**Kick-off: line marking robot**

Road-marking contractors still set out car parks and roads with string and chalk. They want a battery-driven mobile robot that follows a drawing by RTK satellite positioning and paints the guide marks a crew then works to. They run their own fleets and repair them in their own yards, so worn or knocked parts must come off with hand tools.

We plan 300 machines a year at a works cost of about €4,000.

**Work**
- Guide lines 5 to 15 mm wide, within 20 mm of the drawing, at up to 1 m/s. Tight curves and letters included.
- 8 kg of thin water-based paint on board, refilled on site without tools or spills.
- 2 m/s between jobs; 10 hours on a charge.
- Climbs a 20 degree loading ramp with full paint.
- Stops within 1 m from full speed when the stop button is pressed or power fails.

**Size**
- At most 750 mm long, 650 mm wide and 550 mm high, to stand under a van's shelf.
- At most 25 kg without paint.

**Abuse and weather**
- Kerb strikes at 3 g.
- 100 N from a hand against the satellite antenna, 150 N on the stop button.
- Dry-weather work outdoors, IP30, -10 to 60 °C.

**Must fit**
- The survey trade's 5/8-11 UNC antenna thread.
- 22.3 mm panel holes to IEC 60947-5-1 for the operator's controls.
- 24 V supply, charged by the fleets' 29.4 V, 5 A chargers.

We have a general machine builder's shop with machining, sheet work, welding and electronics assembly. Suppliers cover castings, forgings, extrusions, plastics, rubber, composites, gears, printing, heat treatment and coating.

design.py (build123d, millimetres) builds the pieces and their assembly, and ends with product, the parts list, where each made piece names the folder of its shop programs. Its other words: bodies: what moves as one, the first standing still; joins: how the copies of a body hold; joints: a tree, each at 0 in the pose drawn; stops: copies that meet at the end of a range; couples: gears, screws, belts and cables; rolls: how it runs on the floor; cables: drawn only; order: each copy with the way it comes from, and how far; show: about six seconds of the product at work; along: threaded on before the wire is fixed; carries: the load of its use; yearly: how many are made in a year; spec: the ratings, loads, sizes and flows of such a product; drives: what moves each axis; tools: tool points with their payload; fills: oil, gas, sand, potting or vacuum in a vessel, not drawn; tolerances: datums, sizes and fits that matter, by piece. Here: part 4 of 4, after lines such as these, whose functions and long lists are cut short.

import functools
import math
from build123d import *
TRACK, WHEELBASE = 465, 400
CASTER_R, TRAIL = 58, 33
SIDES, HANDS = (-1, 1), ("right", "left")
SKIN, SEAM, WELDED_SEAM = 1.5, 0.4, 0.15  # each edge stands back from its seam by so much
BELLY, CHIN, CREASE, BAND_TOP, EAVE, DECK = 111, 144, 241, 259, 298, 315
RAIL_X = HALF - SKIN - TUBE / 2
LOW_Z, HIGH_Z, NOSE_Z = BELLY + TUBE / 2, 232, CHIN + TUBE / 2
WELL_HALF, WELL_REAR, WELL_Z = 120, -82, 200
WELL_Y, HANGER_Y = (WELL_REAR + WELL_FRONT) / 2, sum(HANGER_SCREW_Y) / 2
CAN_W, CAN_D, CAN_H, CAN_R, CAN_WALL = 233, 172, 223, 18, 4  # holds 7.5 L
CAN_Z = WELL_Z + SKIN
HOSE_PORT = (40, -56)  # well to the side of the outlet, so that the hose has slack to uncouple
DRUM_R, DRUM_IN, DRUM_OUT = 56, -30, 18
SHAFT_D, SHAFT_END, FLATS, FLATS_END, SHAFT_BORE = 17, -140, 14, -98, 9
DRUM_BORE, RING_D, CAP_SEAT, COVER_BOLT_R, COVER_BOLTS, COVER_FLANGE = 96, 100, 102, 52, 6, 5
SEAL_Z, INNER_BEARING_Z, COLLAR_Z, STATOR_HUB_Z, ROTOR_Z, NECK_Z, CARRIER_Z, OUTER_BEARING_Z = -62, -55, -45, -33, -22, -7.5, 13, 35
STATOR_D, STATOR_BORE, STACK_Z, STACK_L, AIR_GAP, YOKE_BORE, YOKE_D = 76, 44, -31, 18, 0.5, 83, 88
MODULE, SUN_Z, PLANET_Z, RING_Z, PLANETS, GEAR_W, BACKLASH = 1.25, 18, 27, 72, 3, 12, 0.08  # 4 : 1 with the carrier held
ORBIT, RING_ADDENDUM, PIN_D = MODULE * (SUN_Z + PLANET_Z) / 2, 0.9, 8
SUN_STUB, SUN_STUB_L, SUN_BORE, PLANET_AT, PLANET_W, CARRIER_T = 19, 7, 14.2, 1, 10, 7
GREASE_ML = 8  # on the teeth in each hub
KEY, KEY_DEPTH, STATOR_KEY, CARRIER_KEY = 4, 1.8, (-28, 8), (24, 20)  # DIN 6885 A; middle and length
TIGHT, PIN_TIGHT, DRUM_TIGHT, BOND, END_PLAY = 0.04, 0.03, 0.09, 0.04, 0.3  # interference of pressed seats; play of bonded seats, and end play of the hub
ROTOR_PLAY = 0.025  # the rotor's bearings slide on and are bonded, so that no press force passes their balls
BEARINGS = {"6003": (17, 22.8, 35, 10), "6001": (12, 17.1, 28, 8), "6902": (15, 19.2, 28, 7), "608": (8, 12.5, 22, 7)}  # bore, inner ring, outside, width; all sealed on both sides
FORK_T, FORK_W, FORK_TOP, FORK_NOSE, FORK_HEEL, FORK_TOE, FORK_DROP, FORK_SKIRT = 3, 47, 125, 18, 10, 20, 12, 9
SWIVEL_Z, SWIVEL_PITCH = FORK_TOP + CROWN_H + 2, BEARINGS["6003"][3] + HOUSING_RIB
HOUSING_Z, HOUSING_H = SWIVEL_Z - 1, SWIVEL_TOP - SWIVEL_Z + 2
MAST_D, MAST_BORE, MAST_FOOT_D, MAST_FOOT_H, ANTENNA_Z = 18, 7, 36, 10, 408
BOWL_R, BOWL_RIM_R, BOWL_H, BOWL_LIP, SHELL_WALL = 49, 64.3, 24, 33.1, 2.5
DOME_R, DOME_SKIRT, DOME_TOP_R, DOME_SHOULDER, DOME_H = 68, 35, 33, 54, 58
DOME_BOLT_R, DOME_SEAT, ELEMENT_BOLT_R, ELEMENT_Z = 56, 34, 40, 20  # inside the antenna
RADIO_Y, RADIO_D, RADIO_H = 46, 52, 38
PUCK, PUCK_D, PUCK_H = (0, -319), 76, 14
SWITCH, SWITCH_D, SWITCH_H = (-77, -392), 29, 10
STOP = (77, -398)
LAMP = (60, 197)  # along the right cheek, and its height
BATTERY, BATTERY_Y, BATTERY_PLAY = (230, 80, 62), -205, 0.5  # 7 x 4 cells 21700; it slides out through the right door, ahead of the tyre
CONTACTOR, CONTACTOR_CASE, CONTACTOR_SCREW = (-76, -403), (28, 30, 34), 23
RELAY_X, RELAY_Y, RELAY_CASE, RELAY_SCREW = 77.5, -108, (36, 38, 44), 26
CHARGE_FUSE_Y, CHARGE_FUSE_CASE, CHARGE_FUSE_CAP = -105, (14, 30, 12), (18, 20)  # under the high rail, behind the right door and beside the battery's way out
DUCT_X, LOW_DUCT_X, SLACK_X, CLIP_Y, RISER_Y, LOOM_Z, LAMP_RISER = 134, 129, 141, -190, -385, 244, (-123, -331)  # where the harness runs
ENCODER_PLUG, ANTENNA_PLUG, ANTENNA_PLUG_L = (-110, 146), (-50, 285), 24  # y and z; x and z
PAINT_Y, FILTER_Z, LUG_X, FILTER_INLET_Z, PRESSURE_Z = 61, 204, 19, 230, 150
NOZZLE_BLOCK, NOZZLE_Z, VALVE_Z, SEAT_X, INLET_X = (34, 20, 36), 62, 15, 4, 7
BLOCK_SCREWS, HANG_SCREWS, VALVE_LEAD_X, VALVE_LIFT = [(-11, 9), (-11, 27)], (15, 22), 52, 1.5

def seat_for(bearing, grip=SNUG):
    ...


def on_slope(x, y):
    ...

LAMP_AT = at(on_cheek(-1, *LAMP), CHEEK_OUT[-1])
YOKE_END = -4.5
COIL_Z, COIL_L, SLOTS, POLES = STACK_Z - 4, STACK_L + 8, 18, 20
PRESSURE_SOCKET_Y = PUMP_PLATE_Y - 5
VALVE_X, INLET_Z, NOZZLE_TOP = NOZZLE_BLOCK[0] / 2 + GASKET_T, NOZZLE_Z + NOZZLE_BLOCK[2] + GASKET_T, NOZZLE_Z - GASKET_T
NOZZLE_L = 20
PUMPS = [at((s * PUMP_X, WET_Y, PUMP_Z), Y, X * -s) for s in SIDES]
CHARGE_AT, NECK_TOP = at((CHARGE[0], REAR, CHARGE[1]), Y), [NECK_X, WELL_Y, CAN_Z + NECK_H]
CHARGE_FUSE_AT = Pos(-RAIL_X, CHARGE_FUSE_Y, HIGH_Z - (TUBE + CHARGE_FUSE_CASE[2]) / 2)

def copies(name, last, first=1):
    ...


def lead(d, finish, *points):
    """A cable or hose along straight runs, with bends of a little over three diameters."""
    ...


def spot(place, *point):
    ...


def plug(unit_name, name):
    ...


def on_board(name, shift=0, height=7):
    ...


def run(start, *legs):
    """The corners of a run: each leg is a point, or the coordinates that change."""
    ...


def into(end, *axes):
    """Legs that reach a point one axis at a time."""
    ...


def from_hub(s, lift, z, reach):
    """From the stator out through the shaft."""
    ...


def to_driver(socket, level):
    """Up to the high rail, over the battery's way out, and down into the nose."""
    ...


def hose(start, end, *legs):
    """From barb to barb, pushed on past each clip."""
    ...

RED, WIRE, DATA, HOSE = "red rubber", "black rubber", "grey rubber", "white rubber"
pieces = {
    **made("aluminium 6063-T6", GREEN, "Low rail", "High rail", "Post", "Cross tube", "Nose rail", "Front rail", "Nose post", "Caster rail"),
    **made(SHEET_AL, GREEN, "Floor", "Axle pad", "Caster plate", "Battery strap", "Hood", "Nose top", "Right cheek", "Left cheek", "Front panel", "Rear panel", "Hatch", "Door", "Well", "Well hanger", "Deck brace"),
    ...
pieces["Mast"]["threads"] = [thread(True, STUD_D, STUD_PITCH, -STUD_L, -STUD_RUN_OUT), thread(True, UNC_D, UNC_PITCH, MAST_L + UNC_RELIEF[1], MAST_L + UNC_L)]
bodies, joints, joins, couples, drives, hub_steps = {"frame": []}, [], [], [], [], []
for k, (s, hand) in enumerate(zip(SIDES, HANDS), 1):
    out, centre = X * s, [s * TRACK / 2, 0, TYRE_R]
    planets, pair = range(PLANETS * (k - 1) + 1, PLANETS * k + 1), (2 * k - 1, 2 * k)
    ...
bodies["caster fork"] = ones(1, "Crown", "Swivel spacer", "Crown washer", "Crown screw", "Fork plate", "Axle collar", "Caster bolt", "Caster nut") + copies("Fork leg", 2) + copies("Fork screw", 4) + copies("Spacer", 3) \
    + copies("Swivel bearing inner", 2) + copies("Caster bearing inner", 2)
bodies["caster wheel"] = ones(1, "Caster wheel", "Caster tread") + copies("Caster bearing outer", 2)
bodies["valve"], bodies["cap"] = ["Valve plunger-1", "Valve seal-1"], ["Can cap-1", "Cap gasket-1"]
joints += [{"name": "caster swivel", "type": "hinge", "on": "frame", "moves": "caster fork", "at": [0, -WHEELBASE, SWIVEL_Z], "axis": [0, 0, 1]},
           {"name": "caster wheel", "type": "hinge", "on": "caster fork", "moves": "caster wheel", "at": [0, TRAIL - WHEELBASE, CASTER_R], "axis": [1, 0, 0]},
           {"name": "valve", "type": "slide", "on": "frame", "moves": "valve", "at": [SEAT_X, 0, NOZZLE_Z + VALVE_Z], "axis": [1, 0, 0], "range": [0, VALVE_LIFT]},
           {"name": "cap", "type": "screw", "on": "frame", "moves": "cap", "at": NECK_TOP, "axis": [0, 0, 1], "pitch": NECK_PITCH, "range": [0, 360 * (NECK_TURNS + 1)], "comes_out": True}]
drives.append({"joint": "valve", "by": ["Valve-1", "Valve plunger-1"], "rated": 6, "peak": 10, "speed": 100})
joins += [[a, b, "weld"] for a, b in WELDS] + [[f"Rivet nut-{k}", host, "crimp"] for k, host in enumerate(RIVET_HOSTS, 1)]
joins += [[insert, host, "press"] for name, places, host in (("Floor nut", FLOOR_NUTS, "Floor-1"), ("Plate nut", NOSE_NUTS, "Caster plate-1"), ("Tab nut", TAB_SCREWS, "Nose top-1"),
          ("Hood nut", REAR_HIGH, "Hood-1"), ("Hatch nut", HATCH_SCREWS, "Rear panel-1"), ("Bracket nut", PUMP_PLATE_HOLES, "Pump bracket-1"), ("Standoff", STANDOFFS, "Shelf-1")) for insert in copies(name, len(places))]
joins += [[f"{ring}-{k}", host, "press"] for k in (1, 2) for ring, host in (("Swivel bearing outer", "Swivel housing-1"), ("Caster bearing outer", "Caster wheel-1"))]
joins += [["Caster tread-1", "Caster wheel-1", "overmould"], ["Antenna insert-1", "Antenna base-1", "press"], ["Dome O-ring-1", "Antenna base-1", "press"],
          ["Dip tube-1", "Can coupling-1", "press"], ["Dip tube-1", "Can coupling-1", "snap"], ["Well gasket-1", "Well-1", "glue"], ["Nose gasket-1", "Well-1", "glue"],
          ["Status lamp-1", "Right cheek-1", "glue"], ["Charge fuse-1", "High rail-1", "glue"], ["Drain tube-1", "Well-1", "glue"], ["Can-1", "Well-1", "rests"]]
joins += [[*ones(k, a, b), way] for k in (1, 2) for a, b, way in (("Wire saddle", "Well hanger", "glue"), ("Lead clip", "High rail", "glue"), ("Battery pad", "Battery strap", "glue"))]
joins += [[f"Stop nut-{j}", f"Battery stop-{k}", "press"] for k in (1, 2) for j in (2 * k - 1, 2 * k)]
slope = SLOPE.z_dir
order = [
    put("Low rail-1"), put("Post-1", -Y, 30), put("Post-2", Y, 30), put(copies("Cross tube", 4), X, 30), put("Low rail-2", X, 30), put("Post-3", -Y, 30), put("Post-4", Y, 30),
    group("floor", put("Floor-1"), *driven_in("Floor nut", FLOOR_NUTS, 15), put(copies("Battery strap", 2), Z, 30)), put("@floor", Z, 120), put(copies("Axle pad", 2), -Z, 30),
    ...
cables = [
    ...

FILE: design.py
    lead(4, WIRE, *run(plug("battery", "minus"), {"x": -SLACK_X}, {"y": BATTERY_Y - 25}, {"x": -118, "y": -256}, {"y": plug("driver", "minus")[1], "z": plug("driver", "minus")[2]}, plug("driver", "minus"))),
    lead(2, RED, *run(plug("fuse", "logic"), {"y": RISER_Y}, {"z": LOOM_Z}, *into(on_board("battery", -2), "x", "y", "z"))),
    lead(2, WIRE, *run(plug("driver", "ground"), {"y": RISER_Y}, {"z": LOOM_Z}, *into(on_board("battery", 2), "y", "z"))),
    *[cable for s, hand in zip(SIDES, HANDS) for cable in (
        lead(4, WIRE, *run(*from_hub(s, 1.6, COIL_Z - 1.7, 24.4), plug(f"{hand} relay", "motor"))),
        lead(4, WIRE, *run(plug(f"{hand} relay", "driver"), {"y": RELAY_Y - 36}, {"x": s * LOW_DUCT_X}, *to_driver(f"{hand} motor", HIGH_Z + 3))),
        lead(3, DATA, *run(*from_hub(s, -2, COIL_Z - 3, -16), {"y": -40}, (s * LOW_DUCT_X, -58, ENCODER_PLUG[1]), {"y": RELAY_Y - 47}, *to_driver(f"{hand} encoder", HIGH_Z - 3.5))))],
    lead(3, WIRE, *run(on_board("relays"), {"z": 277}, {"x": DUCT_X}, {"y": WELL_REAR + 7}, {"x": DUCT_X - 20}, *into(plug("left relay", "coil"), "z", "y", "x"))),
    lead(3, WIRE, plug("left relay", "link"), plug("right relay", "coil")),
    lead(3, WIRE, *run(on_board("pressure"), {"z": 283}, {"x": DUCT_X}, {"y": 28}, {"x": 30}, *into((0, PRESSURE_SOCKET_Y, PRESSURE_Z), "z", "x", "y"))),
    lead(3, WIRE, *run(on_board("switch"), {"z": 270}, {"x": SWITCH[0]}, spot(on_slope(*SWITCH), 0, 10.5, -28))),
    lead(3, WIRE, *run(on_board("stop"), {"z": 262}, spot(on_slope(*STOP), 0, 10.5, -35))),
    lead(3, WIRE, *run(on_board("contactor"), {"z": LOOM_Z}, {"y": CONTACTOR[1]}, {"x": CONTACTOR[0], "z": 225}, plug("contactor", "coil"))),
    lead(2, WIRE, *run(on_board("lamp", height=0), {"z": 254}, dict(zip("xy", LAMP_RISER)), {"z": LAMP[1]}, spot(LAMP_AT, 0, 0, -SKIN - 5))),
    lead(3, DATA, *run(on_board("driver"), {"z": LOOM_Z}, {"y": -400}, {"x": plug("driver", "bus")[0], "z": plug("driver", "bus")[2]}, plug("driver", "bus"))),
    lead(3, DATA, *run(on_board("computer"), {"z": 259}, *into(plug("computer", "bus"), "x", "z"))),
    *[lead(3, WIRE, *run(on_board(f"{hand} pump"), {"z": level}, {"x": DUCT_X}, {"y": -22}, *into(spot(PUMPS[s > 0], 0, 0, -48), "x", "z", "y")))
      for s, hand, level in zip(SIDES, HANDS, (259, 253))],
    lead(3, WIRE, *run(on_board("valve"), {"z": 265}, {"x": DUCT_X}, *into((VALVE_LEAD_X, 0, NOZZLE_Z + VALVE_Z + 19), "y", "x", "z"))),
    lead(3, DATA, *run(on_board("imu"), {"z": 271}, {"x": DUCT_X}, *into(plug("IMU", "bus"), "y", "x", "z"))),
    lead(3, WIRE, *run((0, 0, ANTENNA_Z + ELEMENT_Z - 3), {"z": ANTENNA_PLUG[1]}, {"x": ANTENNA_PLUG[0] + ANTENNA_PLUG_L / 2})),
    lead(3, WIRE, *run((ANTENNA_PLUG[0] - ANTENNA_PLUG_L / 2, 0, ANTENNA_PLUG[1]), {"x": -DUCT_X}, *into(plug("computer", "GNSS"), "y", "x", "z"))),
    lead(3, WIRE, *run((0, RADIO_Y, DECK - 16), {"z": 277}, {"x": -DUCT_X}, *into(plug("computer", "radio"), "y", "x", "z"))),
    lead(3, WIRE, *run(spot(on_slope(*PUCK), 0, 0, -16), spot(on_slope(*PUCK), 0, 0, -34), (*plug("computer", "4G")[:2], 272), plug("computer", "4G"))),
    lead(4, WIRE, *run(spot(CHARGE_AT, 0, 0, -16), {"y": -40}, {"z": CHARGE_FUSE_AT.position.Z}, {"x": -RAIL_X, "y": -75}, spot(CHARGE_FUSE_AT, 0, CHARGE_FUSE_CASE[1] / 2, 0))),
    lead(4, WIRE, *run(spot(CHARGE_FUSE_AT, 0, -CHARGE_FUSE_CASE[1] / 2, 0), {"y": -130}, {"y": -160, "z": plug("battery", "charge")[2]}, *into(plug("battery", "charge"), "y", "x"))),
    # paint: can > self-sealing coupling > filter > two pumps > pressure switch > valve > nozzle, in polyurethane hose 6 x 4, clipped on 5 mm barbs
    # It lays the guide line that a road crew paints over: thin latex or titanium white of 50 mPa s at most, 1 to 5 mL a metre, in a jet that spreads to 5 to 15 mm.
    # At the full 300 mL/min the pumps suck 0.3 bar and deliver 0.8; if the nozzle clogs, the switch stops them at 1.5 bar and the controller halts the robot.
    hose("can", "filter", {"x": HOSE_PORT[0]}, {"z": 268}, {"x": 0, "y": PAINT_Y}),
    *[hose(f"{hand} tee {level}", f"{hand} pump {level}") for hand in HANDS for level in ("suction", "delivery")],
    hose("switch", "valve", {"y": 36}, {"x": INLET_X, "y": 0})]

# Seats that are held closer than turning gives by itself: diameter, a height on it, and its band about the size as drawn
SEATS = {"Wheel": [(RING_D, GEAR_W / 2, "JS7"), (CAP_SEAT, DRUM_OUT - 3, "JS6"), (DRUM_BORE, DRUM_IN + 4, "H7")],
         "Hub cap": [(CAP_SEAT + DRUM_TIGHT, DRUM_OUT - 3, "js6"), (2 * seat_for("6001"), OUTER_BEARING_Z + 5, "JS6")],
         "Hub cover": [(2 * seat_for("6003"), INNER_BEARING_Z + 5, "JS6")],
         "Shaft": [(SHAFT_D, INNER_BEARING_Z + 5, "h6"), (SHAFT_D, STATOR_KEY[0], "h6"), (BEARINGS["6902"][0] - ROTOR_PLAY, ROTOR_Z + 7, "js5"), (BEARINGS["6001"][0], OUTER_BEARING_Z + 4, "h6")],
         "Stator hub": [(SHAFT_D - TIGHT, STATOR_KEY[0], "JS6"), (STATOR_BORE - BOND, STACK_Z + 9, "js7")],
         "Rotor disc": [(2 * seat_for("6902"), ROTOR_Z + 7, "JS6"), (YOKE_BORE - BOND, YOKE_END - 1, "js7")],
         "Planet pin": [(PIN_D + PIN_TIGHT, CARRIER_Z + 3, "js6"), (PIN_D, PLANET_AT + 3, "h6")],
         "Swivel housing": [(2 * seat_for("6003"), z, "JS6") for z in (5, HOUSING_H - 5)],
         "Crown": [(BEARINGS["6003"][0], SWIVEL_Z - FORK_TOP + 5, "h6")]}

product = {
    "name": "Three-wheeled RTK line marking robot",
    "yearly": 300,
    "pieces": pieces,
    "bodies": bodies,
    "joins": joins,
    "joints": joints,
    "stops": [{"joint": "valve", "at": 0, "between": ["Valve seal-1", "Nozzle block-1"]}, {"joint": "valve", "at": VALVE_LIFT, "between": ["Valve plunger-1", "Valve-1"]}],
    "couples": couples,
    "drives": drives,
    "rolls": {"along": [0, -1, 0], "wheels": [["right wheel", "Tyre-1"], ["left wheel", "Tyre-2"], ["caster wheel", "Caster tread-1"]]},
    "tools": [{"on": "Can-1", "at": [0, WELL_Y, CAN_Z + CAN_WALL], "payload_kg": 8}],  # the payload is the paint in the can, while the working point is the nozzle
    "carries": [{"on": ["Can-1"], "newtons": 80}],
    "fills": [{"in": wheel, "of": "synthetic EP gear grease NLGI 2", "litres": GREASE_ML / 1000} for wheel in copies("Wheel", 2)],
    "tolerances": {name: {"general": "ISO 2768-fH", "features": [{"at": [d / 2, 0, z], "size": band} for d, z, band in seats]} for name, seats in SEATS.items()},
    "cables": cables,
    "order": order,
    "show": [{"move": {"valve": VALVE_LIFT}, "seconds": 0.3},
             {"move": {"roll": 700, "right pump": 1440, "left pump": 1440}, "seconds": 2.5, "steady": True},
             {"move": {"valve": 0}, "seconds": 0.3},
             {"move": {"roll": 620, "caster swivel": 180}, "seconds": 1},
             {"move": {"roll": 0}, "seconds": 2}],
    # The loads are estimates: 3 g at a kerb, on a tyre and against the caster, and a hand on the antenna dome and on the stop button.
    "spec": {"grams": 22300, "volts": 24, "watts": 48, "run_hours": 10, "ip": 30, "use": "vehicle, outdoor", "celsius": [-10, 60],
             "loads": [{"on": "Tyre-2", "newtons": 300, "way": [0, 0, 1], "at": [TRACK / 2, 0, 0]},
                       {"on": "Caster tread-1", "newtons": 971, "way": [0, 1, 0], "at": [0, TRAIL - WHEELBASE - CASTER_R, CASTER_R]},
                       {"on": "Antenna dome-1", "newtons": 100, "way": [0, 1, 0], "at": [0, -DOME_R, ANTENNA_Z + BOWL_H + 4]},
                       {"on": "Stop button-1", "newtons": 150, "way": list(-slope)}],
             "flows": [{"of": "water-based paint", "bar": 1.5, "in": [INLET_X, 0, NOZZLE_Z + NOZZLE_BLOCK[2]], "out": [0, 0, NOZZLE_TOP - NOZZLE_L + 1],
                        "open": {"valve": VALVE_LIFT}, "shut": {"valve": 0}, "bore": 1}]}}
